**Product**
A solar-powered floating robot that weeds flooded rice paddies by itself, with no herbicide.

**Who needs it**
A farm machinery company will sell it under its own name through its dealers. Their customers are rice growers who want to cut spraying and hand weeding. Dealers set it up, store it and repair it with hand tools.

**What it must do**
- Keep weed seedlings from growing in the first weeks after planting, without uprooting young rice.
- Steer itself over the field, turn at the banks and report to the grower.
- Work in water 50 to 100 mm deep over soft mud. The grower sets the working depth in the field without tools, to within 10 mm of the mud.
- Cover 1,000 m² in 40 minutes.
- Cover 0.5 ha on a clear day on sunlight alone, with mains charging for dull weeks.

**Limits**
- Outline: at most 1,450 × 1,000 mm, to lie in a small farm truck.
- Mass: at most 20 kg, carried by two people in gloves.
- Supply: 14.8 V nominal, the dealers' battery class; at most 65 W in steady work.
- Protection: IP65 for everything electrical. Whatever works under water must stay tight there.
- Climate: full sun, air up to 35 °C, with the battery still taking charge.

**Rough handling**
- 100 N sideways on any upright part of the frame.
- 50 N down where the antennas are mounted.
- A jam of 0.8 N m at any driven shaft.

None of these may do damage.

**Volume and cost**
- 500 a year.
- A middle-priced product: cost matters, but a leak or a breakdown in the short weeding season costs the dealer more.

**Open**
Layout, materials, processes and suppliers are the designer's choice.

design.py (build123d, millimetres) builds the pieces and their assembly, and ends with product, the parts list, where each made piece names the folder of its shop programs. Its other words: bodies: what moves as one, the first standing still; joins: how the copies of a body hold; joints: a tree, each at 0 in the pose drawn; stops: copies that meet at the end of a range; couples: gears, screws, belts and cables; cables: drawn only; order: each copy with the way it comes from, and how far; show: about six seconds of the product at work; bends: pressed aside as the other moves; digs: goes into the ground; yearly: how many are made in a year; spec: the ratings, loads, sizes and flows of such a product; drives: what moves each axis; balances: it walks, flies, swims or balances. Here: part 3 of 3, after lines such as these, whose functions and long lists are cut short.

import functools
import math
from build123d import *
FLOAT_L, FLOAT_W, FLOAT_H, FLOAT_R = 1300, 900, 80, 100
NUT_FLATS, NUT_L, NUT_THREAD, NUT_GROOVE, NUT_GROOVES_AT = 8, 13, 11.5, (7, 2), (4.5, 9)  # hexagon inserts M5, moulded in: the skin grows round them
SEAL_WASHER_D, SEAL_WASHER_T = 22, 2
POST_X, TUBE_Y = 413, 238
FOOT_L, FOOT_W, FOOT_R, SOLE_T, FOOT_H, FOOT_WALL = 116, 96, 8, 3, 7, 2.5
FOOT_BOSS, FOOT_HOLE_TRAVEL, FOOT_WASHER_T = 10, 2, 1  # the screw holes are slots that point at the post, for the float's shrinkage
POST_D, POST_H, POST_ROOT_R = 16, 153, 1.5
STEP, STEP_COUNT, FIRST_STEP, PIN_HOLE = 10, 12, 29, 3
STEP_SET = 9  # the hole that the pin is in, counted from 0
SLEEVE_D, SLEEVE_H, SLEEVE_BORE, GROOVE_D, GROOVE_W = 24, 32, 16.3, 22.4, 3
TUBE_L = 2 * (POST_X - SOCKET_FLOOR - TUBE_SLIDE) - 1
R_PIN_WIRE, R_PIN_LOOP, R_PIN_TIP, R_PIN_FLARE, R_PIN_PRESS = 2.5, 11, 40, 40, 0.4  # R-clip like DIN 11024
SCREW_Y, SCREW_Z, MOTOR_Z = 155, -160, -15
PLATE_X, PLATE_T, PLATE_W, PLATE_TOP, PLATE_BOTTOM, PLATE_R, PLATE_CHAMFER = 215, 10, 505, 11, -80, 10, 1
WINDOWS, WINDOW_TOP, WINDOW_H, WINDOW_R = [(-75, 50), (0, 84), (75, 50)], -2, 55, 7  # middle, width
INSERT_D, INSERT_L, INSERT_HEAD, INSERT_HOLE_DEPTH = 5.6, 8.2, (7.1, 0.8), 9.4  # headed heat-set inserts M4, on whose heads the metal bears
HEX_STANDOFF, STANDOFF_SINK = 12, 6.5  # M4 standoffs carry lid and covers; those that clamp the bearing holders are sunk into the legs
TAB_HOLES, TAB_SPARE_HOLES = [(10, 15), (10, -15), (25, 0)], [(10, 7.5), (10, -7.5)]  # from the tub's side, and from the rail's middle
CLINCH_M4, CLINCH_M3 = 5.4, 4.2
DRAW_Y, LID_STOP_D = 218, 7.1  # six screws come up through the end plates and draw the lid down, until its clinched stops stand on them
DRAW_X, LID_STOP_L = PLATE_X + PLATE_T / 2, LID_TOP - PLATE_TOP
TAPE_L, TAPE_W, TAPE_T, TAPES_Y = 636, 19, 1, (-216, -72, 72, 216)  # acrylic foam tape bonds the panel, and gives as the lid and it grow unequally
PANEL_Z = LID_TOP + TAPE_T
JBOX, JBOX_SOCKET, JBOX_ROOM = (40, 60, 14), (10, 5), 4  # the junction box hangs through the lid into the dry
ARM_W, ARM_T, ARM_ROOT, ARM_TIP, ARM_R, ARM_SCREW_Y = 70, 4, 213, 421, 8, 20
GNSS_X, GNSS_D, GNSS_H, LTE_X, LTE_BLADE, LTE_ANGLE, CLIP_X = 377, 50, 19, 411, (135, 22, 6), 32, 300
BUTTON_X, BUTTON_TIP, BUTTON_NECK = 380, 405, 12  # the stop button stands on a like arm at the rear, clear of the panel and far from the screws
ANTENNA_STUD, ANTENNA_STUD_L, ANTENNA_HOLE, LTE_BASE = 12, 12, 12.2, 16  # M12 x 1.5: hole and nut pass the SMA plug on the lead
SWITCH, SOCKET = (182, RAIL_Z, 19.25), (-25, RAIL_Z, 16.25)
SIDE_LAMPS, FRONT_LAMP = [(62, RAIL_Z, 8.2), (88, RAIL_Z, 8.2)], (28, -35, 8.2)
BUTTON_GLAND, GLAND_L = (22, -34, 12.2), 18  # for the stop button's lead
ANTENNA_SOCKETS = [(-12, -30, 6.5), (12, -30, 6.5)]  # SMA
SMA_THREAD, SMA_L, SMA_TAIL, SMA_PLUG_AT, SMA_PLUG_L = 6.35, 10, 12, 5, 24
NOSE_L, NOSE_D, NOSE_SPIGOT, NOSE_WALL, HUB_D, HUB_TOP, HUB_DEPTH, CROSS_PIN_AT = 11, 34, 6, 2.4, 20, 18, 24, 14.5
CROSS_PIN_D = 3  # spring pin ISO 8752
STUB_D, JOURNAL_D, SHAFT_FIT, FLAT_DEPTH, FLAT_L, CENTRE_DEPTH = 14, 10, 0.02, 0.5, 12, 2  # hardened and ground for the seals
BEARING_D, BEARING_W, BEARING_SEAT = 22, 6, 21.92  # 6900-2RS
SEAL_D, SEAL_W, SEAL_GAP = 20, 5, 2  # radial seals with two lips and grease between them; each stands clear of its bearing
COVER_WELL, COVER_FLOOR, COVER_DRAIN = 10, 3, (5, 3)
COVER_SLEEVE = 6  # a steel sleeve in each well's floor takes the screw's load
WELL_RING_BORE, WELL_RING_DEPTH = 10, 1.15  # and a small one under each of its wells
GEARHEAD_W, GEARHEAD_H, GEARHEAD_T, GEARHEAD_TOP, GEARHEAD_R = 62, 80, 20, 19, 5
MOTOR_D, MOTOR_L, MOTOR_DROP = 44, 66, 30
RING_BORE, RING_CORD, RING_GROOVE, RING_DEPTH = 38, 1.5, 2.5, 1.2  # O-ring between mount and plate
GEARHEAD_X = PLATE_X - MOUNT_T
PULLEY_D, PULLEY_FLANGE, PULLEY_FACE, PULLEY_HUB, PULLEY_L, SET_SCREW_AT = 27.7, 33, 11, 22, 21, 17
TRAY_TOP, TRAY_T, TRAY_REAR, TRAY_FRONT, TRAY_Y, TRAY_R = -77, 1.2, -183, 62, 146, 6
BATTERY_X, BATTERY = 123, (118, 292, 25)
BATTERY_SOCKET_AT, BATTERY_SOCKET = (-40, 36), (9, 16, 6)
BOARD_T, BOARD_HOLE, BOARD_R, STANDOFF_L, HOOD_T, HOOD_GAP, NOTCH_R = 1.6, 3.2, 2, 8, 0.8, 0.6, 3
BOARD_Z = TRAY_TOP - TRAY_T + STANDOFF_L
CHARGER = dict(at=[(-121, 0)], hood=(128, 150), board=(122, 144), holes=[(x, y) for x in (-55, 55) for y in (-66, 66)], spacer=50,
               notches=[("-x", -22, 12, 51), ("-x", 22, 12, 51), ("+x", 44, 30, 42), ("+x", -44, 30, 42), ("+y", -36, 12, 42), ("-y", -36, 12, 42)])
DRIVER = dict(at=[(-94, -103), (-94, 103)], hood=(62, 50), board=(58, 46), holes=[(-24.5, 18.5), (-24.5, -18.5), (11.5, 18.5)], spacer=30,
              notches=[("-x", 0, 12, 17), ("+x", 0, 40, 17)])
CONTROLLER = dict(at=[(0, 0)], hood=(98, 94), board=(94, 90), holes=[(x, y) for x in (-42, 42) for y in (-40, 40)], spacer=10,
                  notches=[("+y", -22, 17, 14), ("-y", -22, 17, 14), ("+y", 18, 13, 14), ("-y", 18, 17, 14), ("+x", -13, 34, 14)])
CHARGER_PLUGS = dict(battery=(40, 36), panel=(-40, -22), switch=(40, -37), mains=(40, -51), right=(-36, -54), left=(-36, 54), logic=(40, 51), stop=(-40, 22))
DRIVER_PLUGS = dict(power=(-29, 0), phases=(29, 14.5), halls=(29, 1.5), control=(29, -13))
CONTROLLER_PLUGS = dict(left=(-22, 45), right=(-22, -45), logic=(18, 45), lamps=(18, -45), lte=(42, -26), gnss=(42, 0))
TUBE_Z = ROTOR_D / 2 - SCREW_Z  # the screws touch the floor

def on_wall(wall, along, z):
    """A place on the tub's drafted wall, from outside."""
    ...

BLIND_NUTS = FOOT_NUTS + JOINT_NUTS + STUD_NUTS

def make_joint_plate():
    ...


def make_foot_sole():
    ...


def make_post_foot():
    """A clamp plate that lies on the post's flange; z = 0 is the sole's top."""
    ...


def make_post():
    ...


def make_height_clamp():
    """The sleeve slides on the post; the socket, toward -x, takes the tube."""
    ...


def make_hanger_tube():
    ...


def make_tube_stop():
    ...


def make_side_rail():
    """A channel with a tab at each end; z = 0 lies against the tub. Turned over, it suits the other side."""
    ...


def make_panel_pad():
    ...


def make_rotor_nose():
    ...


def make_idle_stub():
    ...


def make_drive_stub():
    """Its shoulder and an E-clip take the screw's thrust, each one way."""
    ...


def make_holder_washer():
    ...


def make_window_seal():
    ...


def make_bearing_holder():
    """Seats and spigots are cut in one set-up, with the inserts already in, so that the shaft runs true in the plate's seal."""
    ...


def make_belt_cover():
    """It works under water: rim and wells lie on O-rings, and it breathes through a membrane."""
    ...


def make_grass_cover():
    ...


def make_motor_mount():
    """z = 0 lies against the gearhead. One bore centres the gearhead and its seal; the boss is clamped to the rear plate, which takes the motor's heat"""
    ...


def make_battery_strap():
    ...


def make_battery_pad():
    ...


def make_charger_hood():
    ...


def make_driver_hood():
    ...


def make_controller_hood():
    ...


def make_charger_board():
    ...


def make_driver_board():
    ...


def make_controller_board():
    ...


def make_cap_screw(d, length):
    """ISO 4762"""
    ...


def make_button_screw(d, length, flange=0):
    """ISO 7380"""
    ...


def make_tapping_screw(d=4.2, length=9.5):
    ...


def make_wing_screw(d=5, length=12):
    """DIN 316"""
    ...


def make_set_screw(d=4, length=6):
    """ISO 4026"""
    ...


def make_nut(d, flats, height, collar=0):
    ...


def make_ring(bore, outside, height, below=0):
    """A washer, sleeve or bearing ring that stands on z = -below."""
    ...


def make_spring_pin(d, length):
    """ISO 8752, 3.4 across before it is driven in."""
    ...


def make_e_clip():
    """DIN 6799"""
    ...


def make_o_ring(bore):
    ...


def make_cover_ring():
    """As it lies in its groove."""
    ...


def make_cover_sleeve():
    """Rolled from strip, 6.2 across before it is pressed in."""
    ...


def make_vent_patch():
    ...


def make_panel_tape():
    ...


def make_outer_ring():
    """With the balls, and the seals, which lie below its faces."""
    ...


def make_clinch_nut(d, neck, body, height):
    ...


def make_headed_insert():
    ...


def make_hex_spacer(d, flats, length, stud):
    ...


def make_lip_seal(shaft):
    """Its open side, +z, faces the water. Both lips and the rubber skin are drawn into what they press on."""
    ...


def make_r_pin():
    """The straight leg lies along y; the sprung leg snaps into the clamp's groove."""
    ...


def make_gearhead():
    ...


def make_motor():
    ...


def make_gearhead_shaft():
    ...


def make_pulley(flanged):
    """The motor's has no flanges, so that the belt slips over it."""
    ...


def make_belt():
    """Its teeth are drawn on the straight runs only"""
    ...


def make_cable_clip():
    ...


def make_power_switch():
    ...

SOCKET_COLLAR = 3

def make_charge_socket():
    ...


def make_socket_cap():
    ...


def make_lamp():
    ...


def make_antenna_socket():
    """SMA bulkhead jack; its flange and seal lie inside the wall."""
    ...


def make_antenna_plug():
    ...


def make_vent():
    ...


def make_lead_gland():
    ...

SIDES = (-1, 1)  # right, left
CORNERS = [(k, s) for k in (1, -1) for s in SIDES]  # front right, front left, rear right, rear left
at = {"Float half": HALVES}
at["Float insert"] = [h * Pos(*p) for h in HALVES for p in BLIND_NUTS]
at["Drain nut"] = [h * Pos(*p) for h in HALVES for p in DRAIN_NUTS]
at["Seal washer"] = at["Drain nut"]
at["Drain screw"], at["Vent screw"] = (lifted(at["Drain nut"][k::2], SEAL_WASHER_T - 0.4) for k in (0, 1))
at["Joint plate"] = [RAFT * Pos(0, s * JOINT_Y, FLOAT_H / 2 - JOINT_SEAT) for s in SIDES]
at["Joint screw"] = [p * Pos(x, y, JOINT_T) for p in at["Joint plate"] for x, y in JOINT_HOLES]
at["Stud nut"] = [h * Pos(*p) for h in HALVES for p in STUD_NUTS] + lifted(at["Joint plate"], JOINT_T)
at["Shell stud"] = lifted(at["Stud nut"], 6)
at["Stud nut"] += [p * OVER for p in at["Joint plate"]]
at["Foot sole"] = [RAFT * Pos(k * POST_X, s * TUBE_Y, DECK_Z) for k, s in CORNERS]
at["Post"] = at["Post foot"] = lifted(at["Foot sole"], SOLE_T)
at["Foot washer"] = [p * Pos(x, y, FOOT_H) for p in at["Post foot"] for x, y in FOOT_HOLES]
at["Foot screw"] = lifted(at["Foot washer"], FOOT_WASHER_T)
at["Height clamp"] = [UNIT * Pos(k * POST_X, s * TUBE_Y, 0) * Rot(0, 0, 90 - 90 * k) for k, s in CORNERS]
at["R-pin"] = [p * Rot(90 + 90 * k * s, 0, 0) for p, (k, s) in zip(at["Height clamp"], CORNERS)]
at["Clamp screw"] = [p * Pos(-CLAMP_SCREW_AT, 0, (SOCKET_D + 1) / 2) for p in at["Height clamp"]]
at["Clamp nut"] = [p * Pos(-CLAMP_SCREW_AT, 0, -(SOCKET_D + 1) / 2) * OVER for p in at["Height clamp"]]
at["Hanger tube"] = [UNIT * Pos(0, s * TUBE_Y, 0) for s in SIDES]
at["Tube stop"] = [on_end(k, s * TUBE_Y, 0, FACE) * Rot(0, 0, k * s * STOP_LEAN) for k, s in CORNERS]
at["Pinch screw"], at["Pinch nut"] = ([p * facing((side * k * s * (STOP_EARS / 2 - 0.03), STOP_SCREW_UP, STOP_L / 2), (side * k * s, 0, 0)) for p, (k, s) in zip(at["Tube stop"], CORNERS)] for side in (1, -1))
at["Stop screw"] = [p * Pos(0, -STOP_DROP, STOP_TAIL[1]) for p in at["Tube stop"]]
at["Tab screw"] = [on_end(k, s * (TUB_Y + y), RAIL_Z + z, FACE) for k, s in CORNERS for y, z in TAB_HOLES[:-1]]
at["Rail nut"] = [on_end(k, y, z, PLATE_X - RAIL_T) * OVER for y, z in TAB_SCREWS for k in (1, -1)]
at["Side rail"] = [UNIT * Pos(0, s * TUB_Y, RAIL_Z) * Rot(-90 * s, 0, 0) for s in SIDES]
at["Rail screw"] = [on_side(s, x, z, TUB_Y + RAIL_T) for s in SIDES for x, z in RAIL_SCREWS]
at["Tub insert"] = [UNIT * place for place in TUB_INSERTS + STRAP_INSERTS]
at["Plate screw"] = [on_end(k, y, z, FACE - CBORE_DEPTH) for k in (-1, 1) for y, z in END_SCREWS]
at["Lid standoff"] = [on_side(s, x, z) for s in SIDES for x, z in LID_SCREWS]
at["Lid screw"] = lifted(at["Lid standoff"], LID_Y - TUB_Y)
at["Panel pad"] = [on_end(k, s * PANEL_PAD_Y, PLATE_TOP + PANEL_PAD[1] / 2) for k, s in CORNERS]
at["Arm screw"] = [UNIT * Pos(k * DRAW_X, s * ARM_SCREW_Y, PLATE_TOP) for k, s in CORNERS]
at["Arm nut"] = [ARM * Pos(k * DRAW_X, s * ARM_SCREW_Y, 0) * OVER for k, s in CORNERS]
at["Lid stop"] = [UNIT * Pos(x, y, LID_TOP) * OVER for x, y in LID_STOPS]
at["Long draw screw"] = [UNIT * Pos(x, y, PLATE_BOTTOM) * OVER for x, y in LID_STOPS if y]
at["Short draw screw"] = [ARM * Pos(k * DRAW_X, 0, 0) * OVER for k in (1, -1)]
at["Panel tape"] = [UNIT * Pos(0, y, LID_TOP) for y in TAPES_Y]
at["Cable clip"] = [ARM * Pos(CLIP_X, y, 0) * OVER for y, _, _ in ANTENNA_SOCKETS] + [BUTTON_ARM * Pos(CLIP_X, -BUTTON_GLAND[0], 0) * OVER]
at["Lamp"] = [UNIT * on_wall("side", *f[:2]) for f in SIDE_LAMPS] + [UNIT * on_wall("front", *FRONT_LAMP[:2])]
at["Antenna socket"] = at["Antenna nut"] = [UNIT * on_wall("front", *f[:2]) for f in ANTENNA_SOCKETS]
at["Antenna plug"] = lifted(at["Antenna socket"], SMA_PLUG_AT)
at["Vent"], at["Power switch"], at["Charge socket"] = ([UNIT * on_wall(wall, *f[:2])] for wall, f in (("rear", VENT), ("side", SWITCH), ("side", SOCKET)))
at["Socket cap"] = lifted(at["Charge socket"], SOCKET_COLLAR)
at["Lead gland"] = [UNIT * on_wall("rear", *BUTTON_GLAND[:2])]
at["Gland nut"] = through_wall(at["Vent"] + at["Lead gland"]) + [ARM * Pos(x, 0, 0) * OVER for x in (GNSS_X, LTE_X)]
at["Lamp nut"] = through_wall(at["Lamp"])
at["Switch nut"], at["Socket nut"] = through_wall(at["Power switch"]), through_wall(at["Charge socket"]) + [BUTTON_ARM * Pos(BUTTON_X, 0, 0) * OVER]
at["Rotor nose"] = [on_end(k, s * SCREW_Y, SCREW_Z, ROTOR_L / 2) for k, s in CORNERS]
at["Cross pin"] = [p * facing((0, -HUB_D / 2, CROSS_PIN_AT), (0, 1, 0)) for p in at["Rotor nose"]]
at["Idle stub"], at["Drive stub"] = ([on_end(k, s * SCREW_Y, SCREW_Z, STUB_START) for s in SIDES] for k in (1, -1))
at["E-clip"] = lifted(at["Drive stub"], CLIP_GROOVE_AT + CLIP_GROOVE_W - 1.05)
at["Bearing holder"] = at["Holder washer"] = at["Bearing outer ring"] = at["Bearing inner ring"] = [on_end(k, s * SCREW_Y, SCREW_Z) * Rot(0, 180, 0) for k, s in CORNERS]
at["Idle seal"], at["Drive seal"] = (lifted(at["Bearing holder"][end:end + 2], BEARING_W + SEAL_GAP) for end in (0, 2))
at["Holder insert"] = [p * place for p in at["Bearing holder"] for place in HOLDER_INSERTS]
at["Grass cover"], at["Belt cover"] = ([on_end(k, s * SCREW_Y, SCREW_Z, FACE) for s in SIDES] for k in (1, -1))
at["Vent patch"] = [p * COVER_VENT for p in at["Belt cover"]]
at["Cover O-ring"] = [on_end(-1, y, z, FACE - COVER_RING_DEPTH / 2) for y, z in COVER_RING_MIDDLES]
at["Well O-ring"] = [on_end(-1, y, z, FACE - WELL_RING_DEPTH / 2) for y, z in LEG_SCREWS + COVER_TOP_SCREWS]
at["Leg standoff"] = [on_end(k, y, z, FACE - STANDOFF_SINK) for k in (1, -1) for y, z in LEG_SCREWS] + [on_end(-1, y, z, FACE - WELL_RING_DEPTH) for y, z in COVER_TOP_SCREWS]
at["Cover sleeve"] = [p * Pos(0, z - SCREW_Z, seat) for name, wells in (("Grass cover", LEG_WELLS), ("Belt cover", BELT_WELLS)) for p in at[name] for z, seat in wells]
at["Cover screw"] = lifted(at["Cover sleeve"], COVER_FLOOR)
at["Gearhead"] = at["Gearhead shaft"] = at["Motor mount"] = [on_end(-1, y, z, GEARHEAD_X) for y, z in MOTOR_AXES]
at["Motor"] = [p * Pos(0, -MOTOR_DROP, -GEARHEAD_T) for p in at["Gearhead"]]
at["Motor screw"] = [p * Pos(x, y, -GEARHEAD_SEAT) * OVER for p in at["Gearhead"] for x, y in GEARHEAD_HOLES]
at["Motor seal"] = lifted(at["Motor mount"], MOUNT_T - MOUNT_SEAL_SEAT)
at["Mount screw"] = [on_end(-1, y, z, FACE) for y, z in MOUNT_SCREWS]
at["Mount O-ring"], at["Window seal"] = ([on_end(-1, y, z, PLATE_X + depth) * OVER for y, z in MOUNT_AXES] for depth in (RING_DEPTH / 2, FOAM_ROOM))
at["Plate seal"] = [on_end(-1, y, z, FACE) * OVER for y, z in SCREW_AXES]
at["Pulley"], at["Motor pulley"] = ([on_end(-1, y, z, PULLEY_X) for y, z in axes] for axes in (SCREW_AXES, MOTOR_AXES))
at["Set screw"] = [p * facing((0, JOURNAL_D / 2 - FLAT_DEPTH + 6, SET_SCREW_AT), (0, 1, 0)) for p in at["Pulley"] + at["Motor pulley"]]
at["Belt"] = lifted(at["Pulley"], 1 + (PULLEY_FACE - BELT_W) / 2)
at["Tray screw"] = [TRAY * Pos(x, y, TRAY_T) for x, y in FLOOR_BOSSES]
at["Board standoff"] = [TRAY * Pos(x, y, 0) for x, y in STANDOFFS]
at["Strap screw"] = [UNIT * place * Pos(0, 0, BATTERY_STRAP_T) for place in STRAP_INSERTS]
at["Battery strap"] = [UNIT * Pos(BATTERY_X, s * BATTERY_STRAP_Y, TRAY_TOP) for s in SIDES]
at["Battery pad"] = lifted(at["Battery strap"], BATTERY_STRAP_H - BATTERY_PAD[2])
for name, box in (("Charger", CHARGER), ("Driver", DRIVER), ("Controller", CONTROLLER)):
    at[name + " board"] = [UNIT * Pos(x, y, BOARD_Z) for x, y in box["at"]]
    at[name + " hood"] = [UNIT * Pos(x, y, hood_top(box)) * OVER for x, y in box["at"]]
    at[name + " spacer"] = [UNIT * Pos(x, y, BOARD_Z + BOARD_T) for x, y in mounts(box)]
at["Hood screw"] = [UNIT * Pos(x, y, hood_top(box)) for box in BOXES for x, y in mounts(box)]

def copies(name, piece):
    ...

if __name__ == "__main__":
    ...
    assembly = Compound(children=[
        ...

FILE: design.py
        *copies("Seal washer", make_ring(5, SEAL_WASHER_D, SEAL_WASHER_T)),  # Seal washer
        *copies("Drain screw", make_wing_screw()),  # Drain screw
        *copies("Vent screw", make_button_screw(5, 12)),  # Vent screw
        *copies("Joint plate", make_joint_plate()),  # Joint plate
        *copies("Joint screw", make_button_screw(5, 12)),  # Joint screw
        *copies("Stud nut", make_nut(5, 8, 4.7)),  # Stud nut
        *copies("Shell stud", make_cap_screw(5, 16)),  # Shell stud
        *copies("Foot sole", make_foot_sole()),  # Foot sole
        *copies("Post", make_post()),  # Post
        *copies("Post foot", make_post_foot()),  # Post foot
        *copies("Foot washer", make_ring(5.3, 10, FOOT_WASHER_T)),  # Foot washer
        *copies("Foot screw", make_cap_screw(5, 20)),  # Foot screw
        *copies("Height clamp", make_height_clamp()),  # Height clamp
        *copies("R-pin", make_r_pin()),  # R-pin
        *copies("Clamp screw", make_cap_screw(4, 25)),  # Clamp screw
        *copies("Clamp nut", make_nut(4, 7, 3.2, 1.8)),  # Clamp nut
        *copies("Hanger tube", make_hanger_tube()),  # Hanger tube
        *copies("Tube stop", make_tube_stop()),  # Tube stop
        *copies("Pinch screw", make_cap_screw(3, 16)),  # Pinch screw
        *copies("Pinch nut", make_nut(3, 5.5, 2.4, 1.6)),  # Pinch nut
        *copies("Stop screw", make_cap_screw(4, 20)),  # Stop screw
        *copies("Tab screw", make_button_screw(4, 16)),  # Tab screw
        *copies("Side rail", make_side_rail()),  # Side rail
        *copies("Rail nut", make_clinch_nut(4, CLINCH_M4, 7.9, 2)),  # Rail nut
        *copies("Rail screw", make_button_screw(4, 10)),  # Rail screw
        *copies("Tub insert", make_headed_insert()),  # Tub insert
        *copies("Plate screw", make_button_screw(4, 16)),  # Plate screw
        *copies("Lid standoff", make_hex_spacer(4, 7, HEX_STANDOFF, 8)),  # Lid standoff
        *copies("Lid screw", make_button_screw(4, 10, 9.4)),  # Lid screw
        *copies("Lid stop", make_ring(4, LID_STOP_D, LID_STOP_L)),  # Lid stop
        *copies("Long draw screw", make_cap_screw(4, 100)),  # Long draw screw
        *copies("Short draw screw", make_cap_screw(4, 25)),  # Short draw screw
        *copies("Panel tape", make_panel_tape()),  # Panel tape
        *copies("Panel pad", make_panel_pad()),  # Panel pad
        *copies("Arm screw", make_cap_screw(4, 25)),  # Arm screw
        *copies("Arm nut", make_nut(4, 7, 3.2, 1.8)),  # Arm nut
        *copies("Cable clip", make_cable_clip()),  # Cable clip
        *copies("Lamp", make_lamp()),  # Lamp
        *copies("Lamp nut", make_nut(8, 10, 2.5)),  # Lamp nut
        *copies("Antenna socket", make_antenna_socket()),  # Antenna socket
        *copies("Antenna nut", make_nut(SMA_THREAD, 8, 2)),  # Antenna nut
        *copies("Antenna plug", make_antenna_plug()),  # Antenna plug
        *copies("Vent", make_vent()),  # Vent
        *copies("Lead gland", make_lead_gland()),  # Lead gland
        *copies("Gland nut", make_nut(12, 17, 4.5)),  # Gland nut
        *copies("Power switch", make_power_switch()),  # Power switch
        *copies("Switch nut", make_nut(19, 22, 3)),  # Switch nut
        *copies("Charge socket", make_charge_socket()),  # Charge socket
        *copies("Socket nut", make_nut(16, 19, 3)),  # Socket nut
        *copies("Socket cap", make_socket_cap()),  # Socket cap
        *copies("Rotor nose", make_rotor_nose()),  # Rotor nose
        *copies("Cross pin", make_spring_pin(CROSS_PIN_D, HUB_D)),  # Cross pin
        *copies("Idle stub", make_idle_stub()),  # Idle stub
        *copies("Drive stub", make_drive_stub()),  # Drive stub
        *copies("E-clip", make_e_clip()),  # E-clip
        *copies("Bearing holder", make_bearing_holder()),  # Bearing holder
        *copies("Holder washer", make_holder_washer()),  # Holder washer
        *copies("Bearing outer ring", make_outer_ring()),  # Bearing outer ring
        *copies("Bearing inner ring", make_ring(JOURNAL_D, 13.8, BEARING_W)),  # Bearing inner ring
        *copies("Idle seal", make_lip_seal(JOURNAL_D)),  # Idle seal
        *copies("Drive seal", make_lip_seal(STUB_D)),  # Drive seal
        *copies("Holder insert", make_headed_insert()),  # Holder insert
        *copies("Grass cover", make_grass_cover()),  # Grass cover
        *copies("Belt cover", make_belt_cover()),  # Belt cover
        *copies("Cover O-ring", make_cover_ring()),  # Cover O-ring
        *copies("Well O-ring", make_o_ring(WELL_RING_BORE)),  # Well O-ring
        *copies("Vent patch", make_vent_patch()),  # Vent patch
        *copies("Cover sleeve", make_cover_sleeve()),  # Cover sleeve
        *copies("Leg standoff", make_hex_spacer(4, 7, HEX_STANDOFF, 8)),  # Leg standoff
        *copies("Cover screw", make_button_screw(4, 10, 9.4)),  # Cover screw
        *copies("Gearhead", make_gearhead()),  # Gearhead
        *copies("Motor", make_motor()),  # Motor
        *copies("Gearhead shaft", make_gearhead_shaft()),  # Gearhead shaft
        *copies("Motor mount", make_motor_mount()),  # Motor mount
        *copies("Motor seal", make_lip_seal(JOURNAL_D)),  # Motor seal
        *copies("Mount screw", make_button_screw(4, 16, 9.4)),  # Mount screw
        *copies("Mount O-ring", make_o_ring(RING_BORE)),  # Mount O-ring
        *copies("Window seal", make_window_seal()),  # Window seal
        *copies("Motor screw", make_cap_screw(4, 20)),  # Motor screw
        *copies("Plate seal", make_lip_seal(JOURNAL_D)),  # Plate seal
        *copies("Pulley", make_pulley(True)),  # Pulley
        *copies("Motor pulley", make_pulley(False)),  # Motor pulley
        *copies("Set screw", make_set_screw()),  # Set screw
        *copies("Belt", make_belt()),  # Belt
        *copies("Tray screw", make_tapping_screw()),  # Tray screw
        *copies("Board standoff", make_ring(3, CLINCH_M3, STANDOFF_L)),  # Board standoff
        *copies("Strap screw", make_button_screw(4, 10)),  # Strap screw
        *copies("Battery strap", make_battery_strap()),  # Battery strap
        *copies("Battery pad", make_battery_pad()),  # Battery pad
        *copies("Charger board", make_charger_board()),  # Charger board
        *copies("Driver board", make_driver_board()),  # Driver board
        *copies("Controller board", make_controller_board()),  # Controller board
        *copies("Charger spacer", make_hex_spacer(3, 5, CHARGER["spacer"], 6)),  # Charger spacer
        *copies("Driver spacer", make_hex_spacer(3, 5, DRIVER["spacer"], 6)),  # Driver spacer
        *copies("Controller spacer", make_hex_spacer(3, 5, CONTROLLER["spacer"], 6)),  # Controller spacer
        *copies("Charger hood", make_charger_hood()),  # Charger hood
        *copies("Driver hood", make_driver_hood()),  # Driver hood
        *copies("Controller hood", make_controller_hood()),  # Controller hood
        *copies("Hood screw", make_button_screw(3, 6)),  # Hood screw
    ])


# ================================================================ the product
def all_of(name, which=slice(None)):
    return [f"{name}-{k + 1}" for k in range(len(at[name]))][which]


def one(name, k):
    return f"{name}-{k + 1}"


def way(place, sign=1):
    return [round(sign * v, 6) for v in place.z_axis.direction]


def put(name, travel, which=slice(None), sign=1):
    """Steps that bring copies in along their own z."""
    steps = {}
    for copy, place in zip(all_of(name, which), at[name][which]):
        steps.setdefault(tuple(way(place, sign)), []).append(copy)
    return [{"put": names, "from": list(direction), "travel": travel} for direction, names in steps.items()]


def come(names, direction, travel):
    return [{"put": names if isinstance(names, list) else [names], "from": direction, "travel": travel}]


def group(name, first, *steps):
    return [{"group": name, "steps": [{"put": [first]}] + [step for part in steps for step in part]}]


def pairs(first, second, kind):
    """Joins each copy of the first to its share of the second."""
    share = len(first) // len(second)
    return [[copy, second[k // share], kind] for k, copy in enumerate(first)]


def made(name, material, finish):
    return {name: {"folder": name.lower().replace(" ", "_"), "material": material, "finish": finish}}


def thread(male, d, pitch, start, end):
    point = lambda p: list(p) if isinstance(p, tuple) else [0, 0, p]
    return {"male": male, "d": d, "pitch": pitch, "from": point(start), "to": point(end)}


def bought(what, finish, material, grams, *threads):
    return {"bought": what, "finish": finish, "material": material, "grams": grams, **({"threads": list(threads)} if threads else {})}


def stainless(size):
    return {"bought": size, "material": "stainless steel 304", "finish": "stainless steel"}


def flanged(length):
    return bought(f"flanged button head screw ISO 7380-2 M4 x {length}", STEEL, SS, round(0.8 + 0.08 * length, 1), thread(True, 4, 0.7, 0, -length))


def spacer(length):
    return bought(f"hex spacer M3 x {length}, male and female", "aluminium", "aluminium 6061-T6", round(0.055 * length, 1), thread(True, 3, 0.5, 0, -6), thread(False, 3, 0.5, length, length - 7.5))


GREEN, MINT, GREY, BLACK, WHITE, STEEL = "#5fc454 plastic", "#7fdfa4 plastic", "#8d908c plastic", "black plastic", "#f0efe8 plastic", "stainless steel"

SHEET, BAR_STOCK, NYLON, SS = "aluminium 5052-H32", "aluminium 6061-T6", "PA6-GF30", "stainless steel 304"
EPDM, NBR, SPRING, HARD, TUB_STOCK, BRASS = "rubber EPDM", "rubber NBR", "stainless spring steel 301", "stainless steel 420", "PP-GF30", "brass C360"
GEARMOTOR = "brushless DC gear motor 14.8 V 24 W, 12:1, 300 rpm, with Hall sensors"
UP, AHEAD, ASTERN = [0, 0, 1], [1, 0, 0], [-1, 0, 0]
SIDE_NAMES, BOX_NAMES = ("right", "left"), ("Charger", "Driver", "Controller")
PINS = [f"pin {k + 1}" for k in range(4)]
PIN_OUT = R_PIN_TIP + SLEEVE_D  # clear of the clamp
DEEPEST = FIRST_STEP + STEP_SET * STEP - SLEEVE_H / 2 - FOOT_H

pieces = {
    **made("Float half", "HDPE", GREEN), **made("Joint plate", SHEET, "aluminium"),
    **made("Foot sole", NYLON, MINT), **made("Post foot", NYLON, MINT), **made("Post", NYLON, MINT), **made("Height clamp", NYLON, MINT), **made("Tube stop", NYLON, MINT),
    **made("Hanger tube", SS, STEEL), **made("Front plate", BAR_STOCK, "aluminium"), **made("Rear plate", BAR_STOCK, "aluminium"), **made("Side rail", SHEET, "aluminium"),
    **made("Tub", TUB_STOCK, "#d9dcd6 plastic"), **made("Lid gasket", "foam", "black foam"), **made("Lid liner", "foam", "black foam"),
    **made("Lid", SHEET, "aluminium"), **made("Panel collar", "foam", "grey foam"), **made("Panel pad", EPDM, "black rubber"), **made("Antenna arm", BAR_STOCK, "aluminium"), **made("Button arm", BAR_STOCK, "#f2c318 paint"),
    **made("Right rotor", "PP", WHITE), **made("Left rotor", "PP", WHITE), **made("Rotor nose", "PP", WHITE), **made("Idle stub", HARD, STEEL), **made("Drive stub", HARD, STEEL),
    **made("Holder washer", "foam", "black foam"), **made("Bearing holder", "acetal (POM)", GREY), **made("Grass cover", "ASA", GREY), **made("Belt cover", "ASA", GREY),
    **made("Motor mount", BAR_STOCK, "aluminium"), **made("Window seal", "foam", "black foam"),
    **made("Equipment plate", SHEET, "aluminium"), **made("Battery strap", SHEET, "aluminium"), **made("Battery pad", "foam", "black foam"),
    **made("Charger hood", SHEET, "#55565a paint"), **made("Driver hood", SHEET, "aluminium"), **made("Controller hood", SHEET, "aluminium"),
    **made("Charger board", "FR4", "green"), **made("Driver board", "FR4", "green"), **made("Controller board", "FR4", "green"),
    "Solar panel": bought("frameless solar laminate 660 x 520, 36 cells, 60 W 21 V, with junction box and 2-pole socket", "#474a5c plastic", "PET", 1300),
    "Panel tape": bought(f"double-sided acrylic foam tape {TAPE_W} x {TAPE_T}, {TAPE_L} off the roll", "grey foam", "foam", 8),
    "Battery": bought("lithium manganese battery pack 14.8 V 13 Ah, with protection circuit (takes no charge over 45 C), thermistor and keyed socket", "#2f5f98 plastic", "PVC", 1400),
    "Gearhead": bought(GEARMOTOR, "#333436 paint", "aluminium A380", 240), "Motor": bought(GEARMOTOR, "zinc steel", "steel DC01", 300),
    "Gearhead shaft": bought(GEARMOTOR, STEEL, SS, 32),
    **{name: bought(f"timing pulley S5M, 18 teeth, {kind}, for a 10 mm belt, bore 10", "aluminium", BAR_STOCK, grams, thread(False, 4, 0.7, (0, PULLEY_HUB / 2, SET_SCREW_AT), (0, JOURNAL_D / 2, SET_SCREW_AT)))
       for name, kind, grams in (("Pulley", "flanged", 24), ("Motor pulley", "plain", 22))},
    "Belt": bought("timing belt S5M 380 x 10, polyurethane", "black rubber", "TPU", 13),
    "Bearing outer ring": stainless("BEARING 6900"), "Bearing inner ring": stainless("BEARING 6900"),
    **{name: bought(f"radial lip seal TC {shaft} x {SEAL_D} x {SEAL_W} NBR, double lip, greased, stainless spring", "black rubber", NBR, 2)
       for name, shaft in (("Drive seal", STUB_D), ("Idle seal", JOURNAL_D), ("Plate seal", JOURNAL_D), ("Motor seal", JOURNAL_D))},
    **{name: {"bought": f"ORING {bore}x{RING_CORD}", "material": NBR, "finish": "black rubber"} for name, bore in (("Mount O-ring", RING_BORE), ("Well O-ring", WELL_RING_BORE))},
    "Cover O-ring": bought("O-ring 130 x 2, silicone, 40 Shore A", "black rubber", "silicone", 1.5),
    "Cover sleeve": bought(f"split compression limiter for M4, {COVER_SLEEVE} x {COVER_FLOOR}", STEEL, SPRING, 0.3),
    "Vent patch": bought("self-adhesive membrane vent 10 mm on a polyester carrier, IP68", WHITE, "PET", 0.1),
    "Cross pin": bought(f"slotted spring pin ISO 8752 {CROSS_PIN_D} x {HUB_D}", STEEL, SPRING, 0.7),
    "Vent screw": bought("membrane vent screw M5 x 12, IP67", STEEL, SS, 3, thread(True, 5, 0.8, 0, -12)),
    "GNSS antenna": bought("active GNSS antenna 3.3 V, M12 stud, with lead", WHITE, "ASA", 60, thread(True, ANTENNA_STUD, 1.5, 0, -ANTENNA_STUD_L)),
    "LTE antenna": bought("LTE blade antenna, M12 stud, with lead", BLACK, "ASA", 28, thread(True, ANTENNA_STUD, 1.5, 0, -ANTENNA_STUD_L)),
    "Cable clip": bought("self-adhesive cable clip for 3 mm", WHITE, "PA6", 1),
    "Power switch": bought("latching push switch 19 mm, IP67, 24 V 10 A", BLACK, "PA6", 14, thread(True, 19, 1, 0, -13)),
    "Switch nut": bought("panel nut M19 x 1", BLACK, "PA6", 1, thread(False, 19, 1, 0, 3)),
    "Charge socket": bought("sealed 2-pole panel socket, IP67, 30 V 5 A", BLACK, "PA6", 12, thread(True, 16, 1, 0, -12), thread(True, 20, 1.5, SOCKET_COLLAR, 14)),
    "Socket nut": bought("panel nut M16 x 1", BLACK, "PA6", 1, thread(False, 16, 1, 0, 3)),
    "Socket cap": bought("screw cap M20 x 1.5", BLACK, "PA6", 8, thread(False, 20, 1.5, 0, 12)),
    "Lamp": bought("green LED panel lamp 8 mm, IP67, 2 V 10 mA", "#35d04a plastic", "PC", 3, thread(True, 8, 0.75, 0, -10)),
    "Lamp nut": bought("panel nut M8 x 0.75", STEEL, SS, 1, thread(False, 8, 0.75, 0, 2.5)),
    "Antenna socket": bought("SMA bulkhead jack, IP67, with seal, 1.13 mm lead and U.FL plug", "brass", BRASS, 5, thread(True, SMA_THREAD, 0.706, SMA_L, 0)),
    "Antenna nut": bought("SMA panel nut 1/4-36", "brass", BRASS, 0.4, thread(False, SMA_THREAD, 0.706, 0, 2)),
    "Antenna plug": bought("SMA plug, IP67, on the antenna's 3 mm lead", "brass", BRASS, 4, thread(False, SMA_THREAD, 0.706, 0, SMA_L - SMA_PLUG_AT)),
    "Vent": bought("membrane vent plug M12 x 1.5, IP67", "#c9ccc8 plastic", "PA6", 3, thread(True, 12, 1.5, 0, -8)),
    "Lead gland": bought("cable gland M12 x 1.5 for a 3 mm lead, IP67", BLACK, "PA6", 4, thread(True, 12, 1.5, 0, -8)),
    "Stop button": bought("emergency stop button 40 mm, latching, twist to release, break contact 24 V 1 A, in a sealed IP67 housing with M16 x 1 neck and lead", "#d22a20 plastic", "PA6", 60, thread(True, 16, 1, 0, -BUTTON_NECK)),
    "Gland nut": bought("gland lock nut M12 x 1.5", BLACK, "PA6", 1, thread(False, 12, 1.5, 0, 4.5)),
    "R-pin": {**bought("R-clip 2.5 mm, spring wire", STEEL, SPRING, 7), "flexible": True},
    "Float insert": bought("blind hexagon insert M5 x 13 for rotational moulding", "brass", BRASS, 4, thread(False, 5, 0.8, 0, -NUT_THREAD)),
    "Drain nut": bought("open hexagon insert M5 x 13 for rotational moulding", "brass", BRASS, 4, thread(False, 5, 0.8, 0, -NUT_L)),
    "Seal washer": bought("EPDM sealing washer 5 x 22 x 2", "black rubber", EPDM, 1),
    "Drain screw": bought("wing screw DIN 316 M5 x 12", STEEL, SS, 7, thread(True, 5, 0.8, 0, -12)),
    **dict.fromkeys(("Lid standoff", "Leg standoff"), bought("hex spacer M4 x 12, male and female", STEEL, SS, 4, thread(True, 4, 0.7, 0, -8), thread(False, 4, 0.7, HEX_STANDOFF, 2))),
    "Charger spacer": spacer(CHARGER["spacer"]), "Driver spacer": spacer(DRIVER["spacer"]), "Controller spacer": spacer(CONTROLLER["spacer"]),
    **{name: bought(f"headed {kind} insert M4 x {INSERT_L}", "brass", BRASS, 1, thread(False, 4, 0.7, 0, -INSERT_L)) for name, kind in (("Tub insert", "heat-set"), ("Holder insert", "moulded-in"))},
    # Machine screws that have no lock nut carry a locking patch, which their names leave out
    "Lid screw": flanged(10), "Cover screw": flanged(10), "Mount screw": flanged(16),
    **{name: stainless(size) for name, size in {
        "Joint screw": "ISO7380 M5x12", "Stud nut": "ISO4032 M5", "Shell stud": "ISO4762 M5x16", "Foot screw": "ISO4762 M5x20", "Foot washer": "ISO7089 M5",
        "Clamp screw": "ISO4762 M4x25", "Clamp nut": "ISO10511 M4", "Pinch screw": "ISO4762 M3x16", "Pinch nut": "ISO10511 M3", "Stop screw": "ISO4762 M4x20",
        "Tab screw": "ISO7380 M4x16", "Rail nut": "CLINCH M4", "Rail screw": "ISO7380 M4x10", "Plate screw": "ISO7380 M4x16",
        "Arm screw": "ISO4762 M4x25", "Arm nut": "ISO10511 M4", "E-clip": "DIN6799 8", "Motor screw": "ISO4762 M4x20",
        "Set screw": "ISO4026 M4x6", "Tray screw": "TAPPING 4.2x9.5", "Board standoff": "STANDOFF M3x8", "Strap screw": "ISO7380 M4x10",
        "Lid stop": "STANDOFF M4x15", "Long draw screw": "ISO4762 M4x100", "Short draw screw": "ISO4762 M4x25", "Hood screw": "ISO7380 M3x6"}.items()},
}
ROTOR_COPIES = ["Right rotor-1", "Left rotor-1"]
FLOAT_PIECES = ("Float half", "Float insert", "Drain nut", "Seal washer", "Drain screw", "Vent screw", "Joint plate", "Joint screw", "Stud nut", "Shell stud",
                "Foot sole", "Post", "Post foot", "Foot washer", "Foot screw")
bodies = {"drive unit": [], "float": [copy for name in FLOAT_PIECES for copy in all_of(name)], **{pin: [one("R-pin", k)] for k, pin in enumerate(PINS)}}
for k, side in enumerate(SIDE_NAMES):
    bodies[side + " screw"] = ([ROTOR_COPIES[k]] + [one(name, k) for name in ("Idle stub", "Drive stub", "E-clip", "Pulley", "Set screw")]
                               + [one(name, k + end) for name in ("Rotor nose", "Cross pin", "Bearing inner ring") for end in (0, 2)])
    bodies[side + " motor"] = [one("Gearhead shaft", k), one("Motor pulley", k), one("Set screw", k + 2)]

STUBS, PANEL_BOND = all_of("Idle stub") + all_of("Drive stub"), all_of("Panel tape") + ["Panel collar-1"]
# The tub's inserts are melted in, not pressed cold; their knurls, 0.4 over their holes, and those of the holders' inserts are left out
# The noses are welded ultrasonically, in a split nest that backs the rotor's wall: each spigot's oversize melts into the bore as the shoulder closes.
# The float's inserts are moulded in, and held by their form: the skin fills their grooves and keys their hexagons.
joins = (pairs(all_of("Tub insert"), ["Tub-1"], "press") + pairs(all_of("Motor seal"), all_of("Motor mount"), "press") + pairs(all_of("Window seal"), ["Rear plate-1"], "glue") + [["Lid liner-1", "Lid-1", "glue"]]
         + pairs(all_of("Rail nut"), all_of("Side rail"), "press") + pairs(all_of("Board standoff"), ["Equipment plate-1"], "press") + pairs(all_of("Lid stop"), ["Lid-1"], "press")
         + pairs(all_of("Rotor nose"), 2 * ROTOR_COPIES, "weld") + pairs(all_of("Cross pin"), STUBS, "press")
         + pairs(all_of("Holder insert"), all_of("Bearing holder"), "overmould") + pairs(all_of("Idle seal") + all_of("Drive seal"), all_of("Bearing holder"), "press")
         + pairs(all_of("Bearing outer ring"), all_of("Bearing holder"), "press") + pairs(all_of("Plate seal"), ["Rear plate-1"], "press") + pairs(all_of("E-clip"), all_of("Drive stub"), "snap")
         + pairs(all_of("Cover sleeve", slice(4)), all_of("Grass cover"), "press") + pairs(all_of("Cover sleeve", slice(4, None)), all_of("Belt cover"), "press")
         + pairs(all_of("Vent patch"), all_of("Belt cover"), "glue")
         + pairs(all_of("Tube stop"), 2 * all_of("Hanger tube"), "clamp") + pairs(all_of("Panel pad"), ["Front plate-1", "Rear plate-1"], "glue")
         + pairs(all_of("Battery pad"), all_of("Battery strap"), "glue") + pairs(all_of("Cable clip"), 2 * ["Antenna arm-1"] + ["Button arm-1"], "glue")
         + [[tape, face, "glue"] for tape in PANEL_BOND for face in ("Lid-1", "Solar panel-1")])

joints = [{"name": "height", "type": "slide", "on": "drive unit", "moves": "float", "at": [POST_X, -TUBE_Y, TUBE_Z], "axis": UP,
           "range": [(STEP_SET + 1 - STEP_COUNT) * STEP, DEEPEST], "after": {pin: PIN_OUT for pin in PINS}, "holds_by": ["R-pin-1", "Post-1"], "comes_out": True, "lifted": True}]
joints += [{"name": pin, "type": "slide", "on": "drive unit", "moves": pin, "at": [k * POST_X, s * TUBE_Y, TUBE_Z], "axis": [0, s, 0], "range": [0, PIN_OUT], "comes_out": True,
            "holds_by": [one("R-pin", n), one("Height clamp", n)]} for n, (pin, (k, s)) in enumerate(zip(PINS, CORNERS))]
joints += [{"name": f"{side} {part}", "type": "hinge", "on": "drive unit", "moves": f"{side} {part}", "at": [-PLATE_X, s * SCREW_Y, TUBE_Z + z], "axis": AHEAD}
           for side, s in zip(SIDE_NAMES, SIDES) for part, z in (("screw", SCREW_Z), ("motor", MOTOR_Z))]


def just(k, count=1):
    return slice(k * count, (k + 1) * count)


def screw_group(k):
    """One rotor with its noses, stubs and bearing holders."""
    steps, body = [], []
    for end, kind in ((k, "Idle"), (k + 2, "Drive")):
        out = way(at["Rotor nose"][end])
        steps += group(f"holder {end + 1}", one("Bearing holder", end), put("Holder insert", 15, just(end, 2)), come(one(kind + " seal", k), out, 20),
                       come([one("Bearing outer ring", end), one("Bearing inner ring", end)], out, 15), come(one("Holder washer", end), out, 10))
        body += put("Rotor nose", 20, just(end)) + put(kind + " stub", 40, just(k)) + put("Cross pin", 40, just(end)) + come(f"@holder {end + 1}", out, 70)
    return steps + group(f"screw {k + 1}", ROTOR_COPIES[k], body, come(one("E-clip", k), [0, 1, 0], 25))


order = [{"put": ["Tub-1"]}] + put("Tub insert", 15) + put("Antenna socket", 30, sign=-1) + put("Antenna nut", 20)
for name, nuts, which in (("Lamp", "Lamp nut", slice(None)), ("Vent", "Gland nut", just(0)), ("Lead gland", "Gland nut", just(1)), ("Power switch", "Switch nut", just(0)), ("Charge socket", "Socket nut", just(0))):
    order += put(name, 45) + put(nuts, 40, which)
for k, s in enumerate(SIDES):
    order += group(f"rail {k + 1}", one("Side rail", k), put("Rail nut", 10, just(k, 2 * len(TAB_HOLES)))) + come(f"@rail {k + 1}", [0, s, 0], 40)
order += put("Rail screw", 25) + put("Lid standoff", 25) + put("Socket cap", 25)
order += group("rear plate", "Rear plate-1", put("Mount O-ring", 5), put("Window seal", 5)) + come("@rear plate", ASTERN, 50) + put("Plate screw", 30, just(0, 12))
for k in (0, 1):
    order += group(f"gearmotor {k + 1}", one("Motor mount", k), come([one(name, k) for name in ("Gearhead", "Motor", "Gearhead shaft")], AHEAD, 60),
                   put("Motor screw", 35, just(k, 4)), put("Motor seal", 50, just(k)))
    order += come(f"@gearmotor {k + 1}", AHEAD, 60) + put("Mount screw", 25, just(k, 2))
for k in (0, 1):  # standoffs clamp each holder as soon as it is hung
    order += screw_group(k) + come(f"@screw {k + 1}", AHEAD, 45) + put("Leg standoff", 25, just(k + 2, 2))
order += come("Front plate-1", AHEAD, 50) + put("Plate screw", 30, just(1, 12)) + put("Leg standoff", 25, slice(4)) + put("Tab screw", 25)
order += put("Leg standoff", 25, slice(8, None)) + put("Plate seal", 35, sign=-1) + put("Cover O-ring", 35) + put("Well O-ring", 35) + put("Pulley", 35) + put("Motor pulley", 35) + put("Set screw", 15)
# With its mount let down, each belt is looped round the flanged pulley and slipped over the plain one; the mount is then drawn up and its screws are tightened.
order += [{"put": [belt], "in_place": "wound"} for belt in all_of("Belt")]
for k in (0, 1):
    order += group(f"grass cover {k + 1}", one("Grass cover", k), put("Cover sleeve", 25, just(k, 2))) + come(f"@grass cover {k + 1}", AHEAD, 30)
    order += group(f"belt cover {k + 1}", one("Belt cover", k), put("Cover sleeve", 25, slice(4 + 3 * k, 7 + 3 * k)), put("Vent patch", 35, just(k), -1)) + come(f"@belt cover {k + 1}", ASTERN, 40)
order += put("Cover screw", 45)
order += group("arm", "Antenna arm-1", come(["GNSS antenna-1", "LTE antenna-1"], UP, 25), put("Gland nut", 20, slice(2, None)), put("Cable clip", 10, slice(2)))
order += come("@arm", AHEAD, 30) + come(all_of("Arm nut", slice(2)), AHEAD, 20)
order += group("button arm", "Button arm-1", come("Stop button-1", UP, 25), put("Socket nut", 20, just(1)), put("Cable clip", 10, just(2)))
order += come("@button arm", ASTERN, 30) + come(all_of("Arm nut", slice(2, None)), ASTERN, 20) + put("Arm screw", 30) + put("Antenna plug", 20)
order += group("equipment", "Equipment plate-1", put("Board standoff", 15, sign=-1),
               *[come(all_of(name + " board"), UP, 20) + put(name + " spacer", 20) for name in BOX_NAMES])
order += come("@equipment", UP, 130) + put("Tray screw", 25) + come("Battery-1", UP, 120)
for k in (0, 1):
    order += group(f"strap {k + 1}", one("Battery strap", k), put("Battery pad", 35, just(k), -1)) + come(f"@strap {k + 1}", UP, 110)
order += put("Strap screw", 15)
# The leads are plugged into the open boards; the hoods' notches then drop over them. The battery's own plug goes in last.
order += [step for name in BOX_NAMES for step in come(all_of(name + " hood"), UP, 130)] + put("Hood screw", 15)
order += come(all_of("Hanger tube"), AHEAD, TUBE_L) + put("Tube stop", 200) + put("Stop screw", 30) + put("Pinch nut", 15) + put("Pinch screw", 25)
# The clamps' lock nuts are run up without pinching the sockets, so that the tubes stay free to slide in them.
order += [step for k in (1, -1) for step in come(all_of("Height clamp", just((1 - k) // 2, 2)), [k, 0, 0], 50)] + put("Clamp screw", 35) + put("Clamp nut", 15)
order += come(all_of("Panel pad"), UP, 20) + come("Lid gasket-1", UP, 25)
order += group("lid", "Lid-1", put("Lid stop", 20, sign=-1), come(PANEL_BOND, UP, 10), come("Solar panel-1", UP, 30), come("Lid liner-1", [0, 0, -1], 30))
# The draw screws catch their threads while the lid lies loose on its gasket, and squeeze it; the side screws go in after them.
order += come("@lid", UP, 40) + put("Long draw screw", 105)
order += [{"put": [screw], "path": [[0, 0, -26], [k * 120, 0, 0]]} for screw, k in zip(all_of("Short draw screw"), (1, -1))] + put("Lid screw", 20)
for k in (0, 1):
    # each half leaves its mould with these in it
    order += group(f"half {k + 1}", one("Float half", k), come(all_of("Float insert", just(k, len(BLIND_NUTS))) + all_of("Drain nut", just(k, 2)), UP, 25))
    order += group(f"joint {k + 1}", one("Joint plate", k), put("Stud nut", 15, just(k + 4)), put("Shell stud", 25, just(k + 4)), put("Stud nut", 15, just(k + 6)))
order += group("float", "@half 1", come("@half 2", ASTERN, 30), come("@joint 1", UP, 20), come("@joint 2", UP, 20), put("Joint screw", 25),
               put("Stud nut", 15, slice(4)), put("Shell stud", 25, slice(4)), put("Seal washer", 10),
               put("Drain screw", 20), put("Vent screw", 20), put("Foot sole", 20), put("Post", 20), put("Post foot", POST_H + 10), put("Foot washer", 10), put("Foot screw", 30))
# The foot screws are tightened last, when the pinned clamps have drawn each post to its place.
order += come("@float", [0, 0, -1], 260) + [step for k, s in enumerate(SIDES) for step in come(all_of("R-pin", slice(k, None, 2)), [0, s, 0], PIN_OUT)]


# Rails and leads. Every lead ends in a keyed JST, Mini-Fit or U.FL plug on its board; the panel's and the battery's also unplug under the lifted lid. Leads run round the battery, which lifts out.
#   Panel, 21 V 2.9 A (18.3 V at 65 C; 26 V open when cold): panel lead -> charger board J2; a mains adaptor, 20 V 4.5 A: socket lead -> J4. Each has a blocking diode into the BQ24650 charger.
#   Battery, 14.8 V, 10 A fuse F1: battery lead with thermistor -> J1. The power switch (switch lead, J3) lies behind the fuse and cuts both drives and the controller.
#   Over 45 C the pack's own circuit refuses charge, and the charger goes on feeding the loads; the charger itself stops at 55 C and under 1 C.
#   Motor rail, 14.8 V, 2.8 A peak and a 4 A fuse each: relay K1, 10 A -> J5, J6 -> power leads -> driver boards J1 (MCT8316Z) -> phase leads -> motors. No brakes or fans.
#   Stop button: its break contact (stop lead, J8) feeds K1's coil, 0.5 W, so that a blow or a broken lead cuts both motors. A core of the logic lead tells the controller, which then waits for a new start.
#   Hall sensors, 5 V 20 mA from each driver board's regulator: Hall leads -> J3. Enable, direction, duty, speed and brake: control leads, J4 -> controller J2, J3.
#   Logic rail, 5 V 1 A from the charger board's LM2596: logic lead, J7 -> controller J1, which makes 3.3 V for processor, receiver, modem and gyro compass.
#   Lamps, 5 mA each: lamp leads -> controller J4. Antennas: 3 mm coaxial leads -> SMA sockets in the front wall -> 1.13 mm leads -> controller J5 (LTE) and J6 (GNSS, with 3.3 V bias).
X, Y, Z = Vector(1, 0, 0), Vector(0, 1, 0), Vector(0, 0, 1)
BOARD_TOP, LEAD_Z, PLUG_IN, FRONT_RUN_X = BOARD_Z + BOARD_T, -42, 5, BATTERY_X + BATTERY[0] / 2 + 7


def cable(d, colour, *stations):
    return {"d": d, "finish": colour + " rubber", "through": [["drive unit", [round(v, 2) for v in Vector(p) + Z * TUBE_Z], [round(v, 3) for v in Vector(to).normalized()]] for p, to in stations]}


def plug(box, plugs, name, k=0):
    return Vector(*box["at"][k], BOARD_TOP + 3) + Vector(*plugs[name])


def from_charger(name, out, level=LEAD_Z):
    """Up from a socket on the charger board, and out through the hood."""
    start = plug(CHARGER, CHARGER_PLUGS, name)
    top = Vector(start.X, start.Y, level)
    return [(start, Z), (top - Z * 18, Z), (top + out * 18, out), (top + out * 26, out)]


def into(point, heading, run=8):
    return [(point - heading * run, heading), (point, heading)]


def fitting_end(wall, fitting, depth):
    place = on_wall(wall, *fitting[:2])
    return into(place.position - place.z_axis.direction * depth, place.z_axis.direction, 3)


def round_battery(z):
    """Behind the battery, past its right end, and back along the front wall."""
    rear, end = BATTERY_X - BATTERY[0] / 2 - 6, -BATTERY[1] / 2 - 10
    return [((rear, end + 14, z), -Y), ((rear + 14, end, z), X), ((FRONT_RUN_X - 14, end, z), X), ((FRONT_RUN_X, end + 14, z), Y)]


ARM_UNDER, PANEL_LEAD_Y, LOOP_Z = WINDOW_TOP - ARM_T, CHARGER_PLUGS["panel"][1], -8
PACK_PLUG = Vector(BATTERY_X, 0, TRAY_TOP + BATTERY[2] + BATTERY_SOCKET[2]) + Vector(*BATTERY_SOCKET_AT)
cables = [
    cable(4, "black", *from_charger("panel", -X, -34), ((-198, PANEL_LEAD_Y + 10, -21), Z), ((-185, PANEL_LEAD_Y + 6, LOOP_Z), X), ((-110, -70, LOOP_Z), X), ((-15, 0, LOOP_Z), X),
          ((0, 0, PANEL_Z - JBOX[2] - JBOX_SOCKET[1]), Z)),
    cable(5, "red", *from_charger("battery", X), (PACK_PLUG + Vector(-18, 0, 16), X), (PACK_PLUG, -Z)),
    cable(4.5, "red", *from_charger("switch", X), ((15, -100, -18), (0.5, -1, 0.1)), ((75, -168, -14), X), ((SWITCH[0] - 18, -168, SWITCH[1]), X), *fitting_end("side", SWITCH, 31)),
    cable(4, "black", *from_charger("mains", X), ((-30, -85, -36), (0.15, -1, 0.1)), *fitting_end("side", SOCKET, 20)),
    cable(3, "grey", *from_charger("logic", X), ((2, 82, -60), (1, 0, -0.3)), *into(plug(CONTROLLER, CONTROLLER_PLUGS, "logic"), -Y, 18)),
]
for k, (side, s) in enumerate(zip(SIDE_NAMES, SIDES)):
    cables.append(cable(3.5, "red", *from_charger(side, Y * s), *into(plug(DRIVER, DRIVER_PLUGS, "power", k) + X * PLUG_IN, X, 10 + PLUG_IN)))
    for name, d, colour, offset in (("phases", 3.5, "red", -5), ("halls", 2.5, "grey", 5)):
        cap = Vector(MOTOR_L + GEARHEAD_T - GEARHEAD_X, s * SCREW_Y + offset, MOTOR_Z - MOTOR_DROP - 12)
        end = plug(DRIVER, DRIVER_PLUGS, name, k)
        cables.append(cable(d, colour, (cap, X), ((-55, cap.Y, cap.Z), X), ((-55 + abs(cap.Y - end.Y) / 2, (cap.Y + end.Y) / 2, cap.Z), Y * -s), *into(end - X * PLUG_IN, -X, 10 + PLUG_IN)))
    start = plug(CONTROLLER, CONTROLLER_PLUGS, side)
    cables.append(cable(3, "grey", (start, Y * s), (start + Y * s * 15, Y * s), *into(plug(DRIVER, DRIVER_PLUGS, "control", k), -X, 12)))
for n, (wall, lamp, via) in enumerate([("side", f, []) for f in SIDE_LAMPS] + [("front", FRONT_LAMP, [*round_battery(-42), ((FRONT_RUN_X, FRONT_LAMP[0] - 7, FRONT_LAMP[1]), Y)])]):
    for core, colour in ((-1, "red"), (1, "black")):
        start = plug(CONTROLLER, CONTROLLER_PLUGS, "lamps") + X * (4 * (n - 1) + core)
        run = [(Vector(p) + Z * core, to) for p, to in (via or [((start.X + 12, -110, -40), (0.4, -1, 0.2))]) + fitting_end(wall, lamp, 12)]
        cables.append(cable(1.4, colour, (start, -Y), (start - Y * 10, -Y), *run))
for name, socket, x, level in zip(("lte", "gnss"), ANTENNA_SOCKETS, (LTE_X, GNSS_X), (-30, -25)):
    start, y, boot = plug(CONTROLLER, CONTROLLER_PLUGS, name) - Z, socket[0], on_wall("front", *socket[:2]) * Pos(0, 0, SMA_PLUG_AT + SMA_PLUG_L)
    cables.append(cable(1.13, "grey", (start, X), (start + X * 6, X), ((start.X + 16, start.Y, -56), Z), ((start.X + 16, start.Y - 26, level), -Y), *round_battery(level),
                        ((FRONT_RUN_X, y - 12, level), Y), *fitting_end("front", socket, SMA_TAIL)))
    cables.append(cable(3, "black", (boot.position, X), *into(Vector(CLIP_X + 6, y, ARM_UNDER - 4), X, 12), ((x - 12, y / 2, ARM_UNDER - 18), (1, -y / 26, 0)), ((x, 0, ARM_UNDER + ARM_T - ANTENNA_STUD_L), Z)))
entry = on_wall("rear", *BUTTON_GLAND[:2])
outward = entry.z_axis.direction
cables.append(cable(3, "black", *from_charger("stop", -X, -34), *into(entry.position + outward * (GLAND_L + 2), outward, GLAND_L + 12),
                    *into(Vector(-CLIP_X - 6, BUTTON_GLAND[0], ARM_UNDER - 4), -X, 12), ((14 - BUTTON_X, 8, ARM_UNDER - 18), (-1, -0.4, 0)), ((-BUTTON_X, 0, ARM_UNDER + ARM_T - BUTTON_NECK), Z)))

TURN, RATED_TORQUE, PEAK_TORQUE = 360, 0.6, 0.8
product = {
    "name": "Aigamo Robo, floating paddy weeding robot",
    "yearly": 500,
    "pieces": pieces,
    "bodies": bodies,
    "joins": joins,
    "joints": joints,
    "stops": [{"joint": "height", "at": DEEPEST, "between": ["Height clamp-1", "Post foot-1"]}],
    "couples": [{"follows": side + " motor", "drive": side + " screw", "between": [one("Motor pulley", k), one("Pulley", k)], "belt": one("Belt", k)} for k, side in enumerate(SIDE_NAMES)],
    "bends": [[one("R-pin", k), one("Height clamp", k)] for k in range(4)],
    "drives": [{"joint": side + " screw", "by": [one("Motor", k), one("Gearhead shaft", k)], "rated": RATED_TORQUE, "peak": PEAK_TORQUE, "speed": 1800} for k, side in enumerate(SIDE_NAMES)],
    "balances": True,  # it floats
    "digs": ROTOR_COPIES,
    "cables": cables,
    "order": order,
    "show": [
        {"move": {pin: PIN_OUT for pin in PINS}, "seconds": 0.5}, {"move": {"height": 4 * STEP}, "seconds": 0.8}, {"move": {pin: 0 for pin in PINS}, "seconds": 0.5},
        {"move": {"right screw": 3 * TURN, "left screw": -3 * TURN}, "seconds": 2.5, "steady": True},
        {"move": {"right screw": 4.5 * TURN, "left screw": -1.5 * TURN}, "seconds": 1.3, "steady": True},
        {"move": {"right screw": 3.5 * TURN, "left screw": -0.5 * TURN}, "seconds": 0.9, "steady": True}],
    "spec": {"size": [FLOAT_L, FLOAT_W, None], "grams": 18400, "volts": 14.8, "watts": 65, "ip": 65,  # the height depends on the setting and the blade antenna
             "loads": [*[{"joint": side + " screw", "newton_metres": PEAK_TORQUE} for side in SIDE_NAMES],  # a jam; a hand on a post, and on the antenna arm
                       {"on": "Post-1", "newtons": 100, "way": [0, 1, 0], "at": [POST_X, -TUBE_Y, TUBE_Z + SLEEVE_H]},
                       {"on": "Antenna arm-1", "newtons": 50, "way": [0, 0, -1], "at": [LTE_X, 0, TUBE_Z + WINDOW_TOP]}]},
}
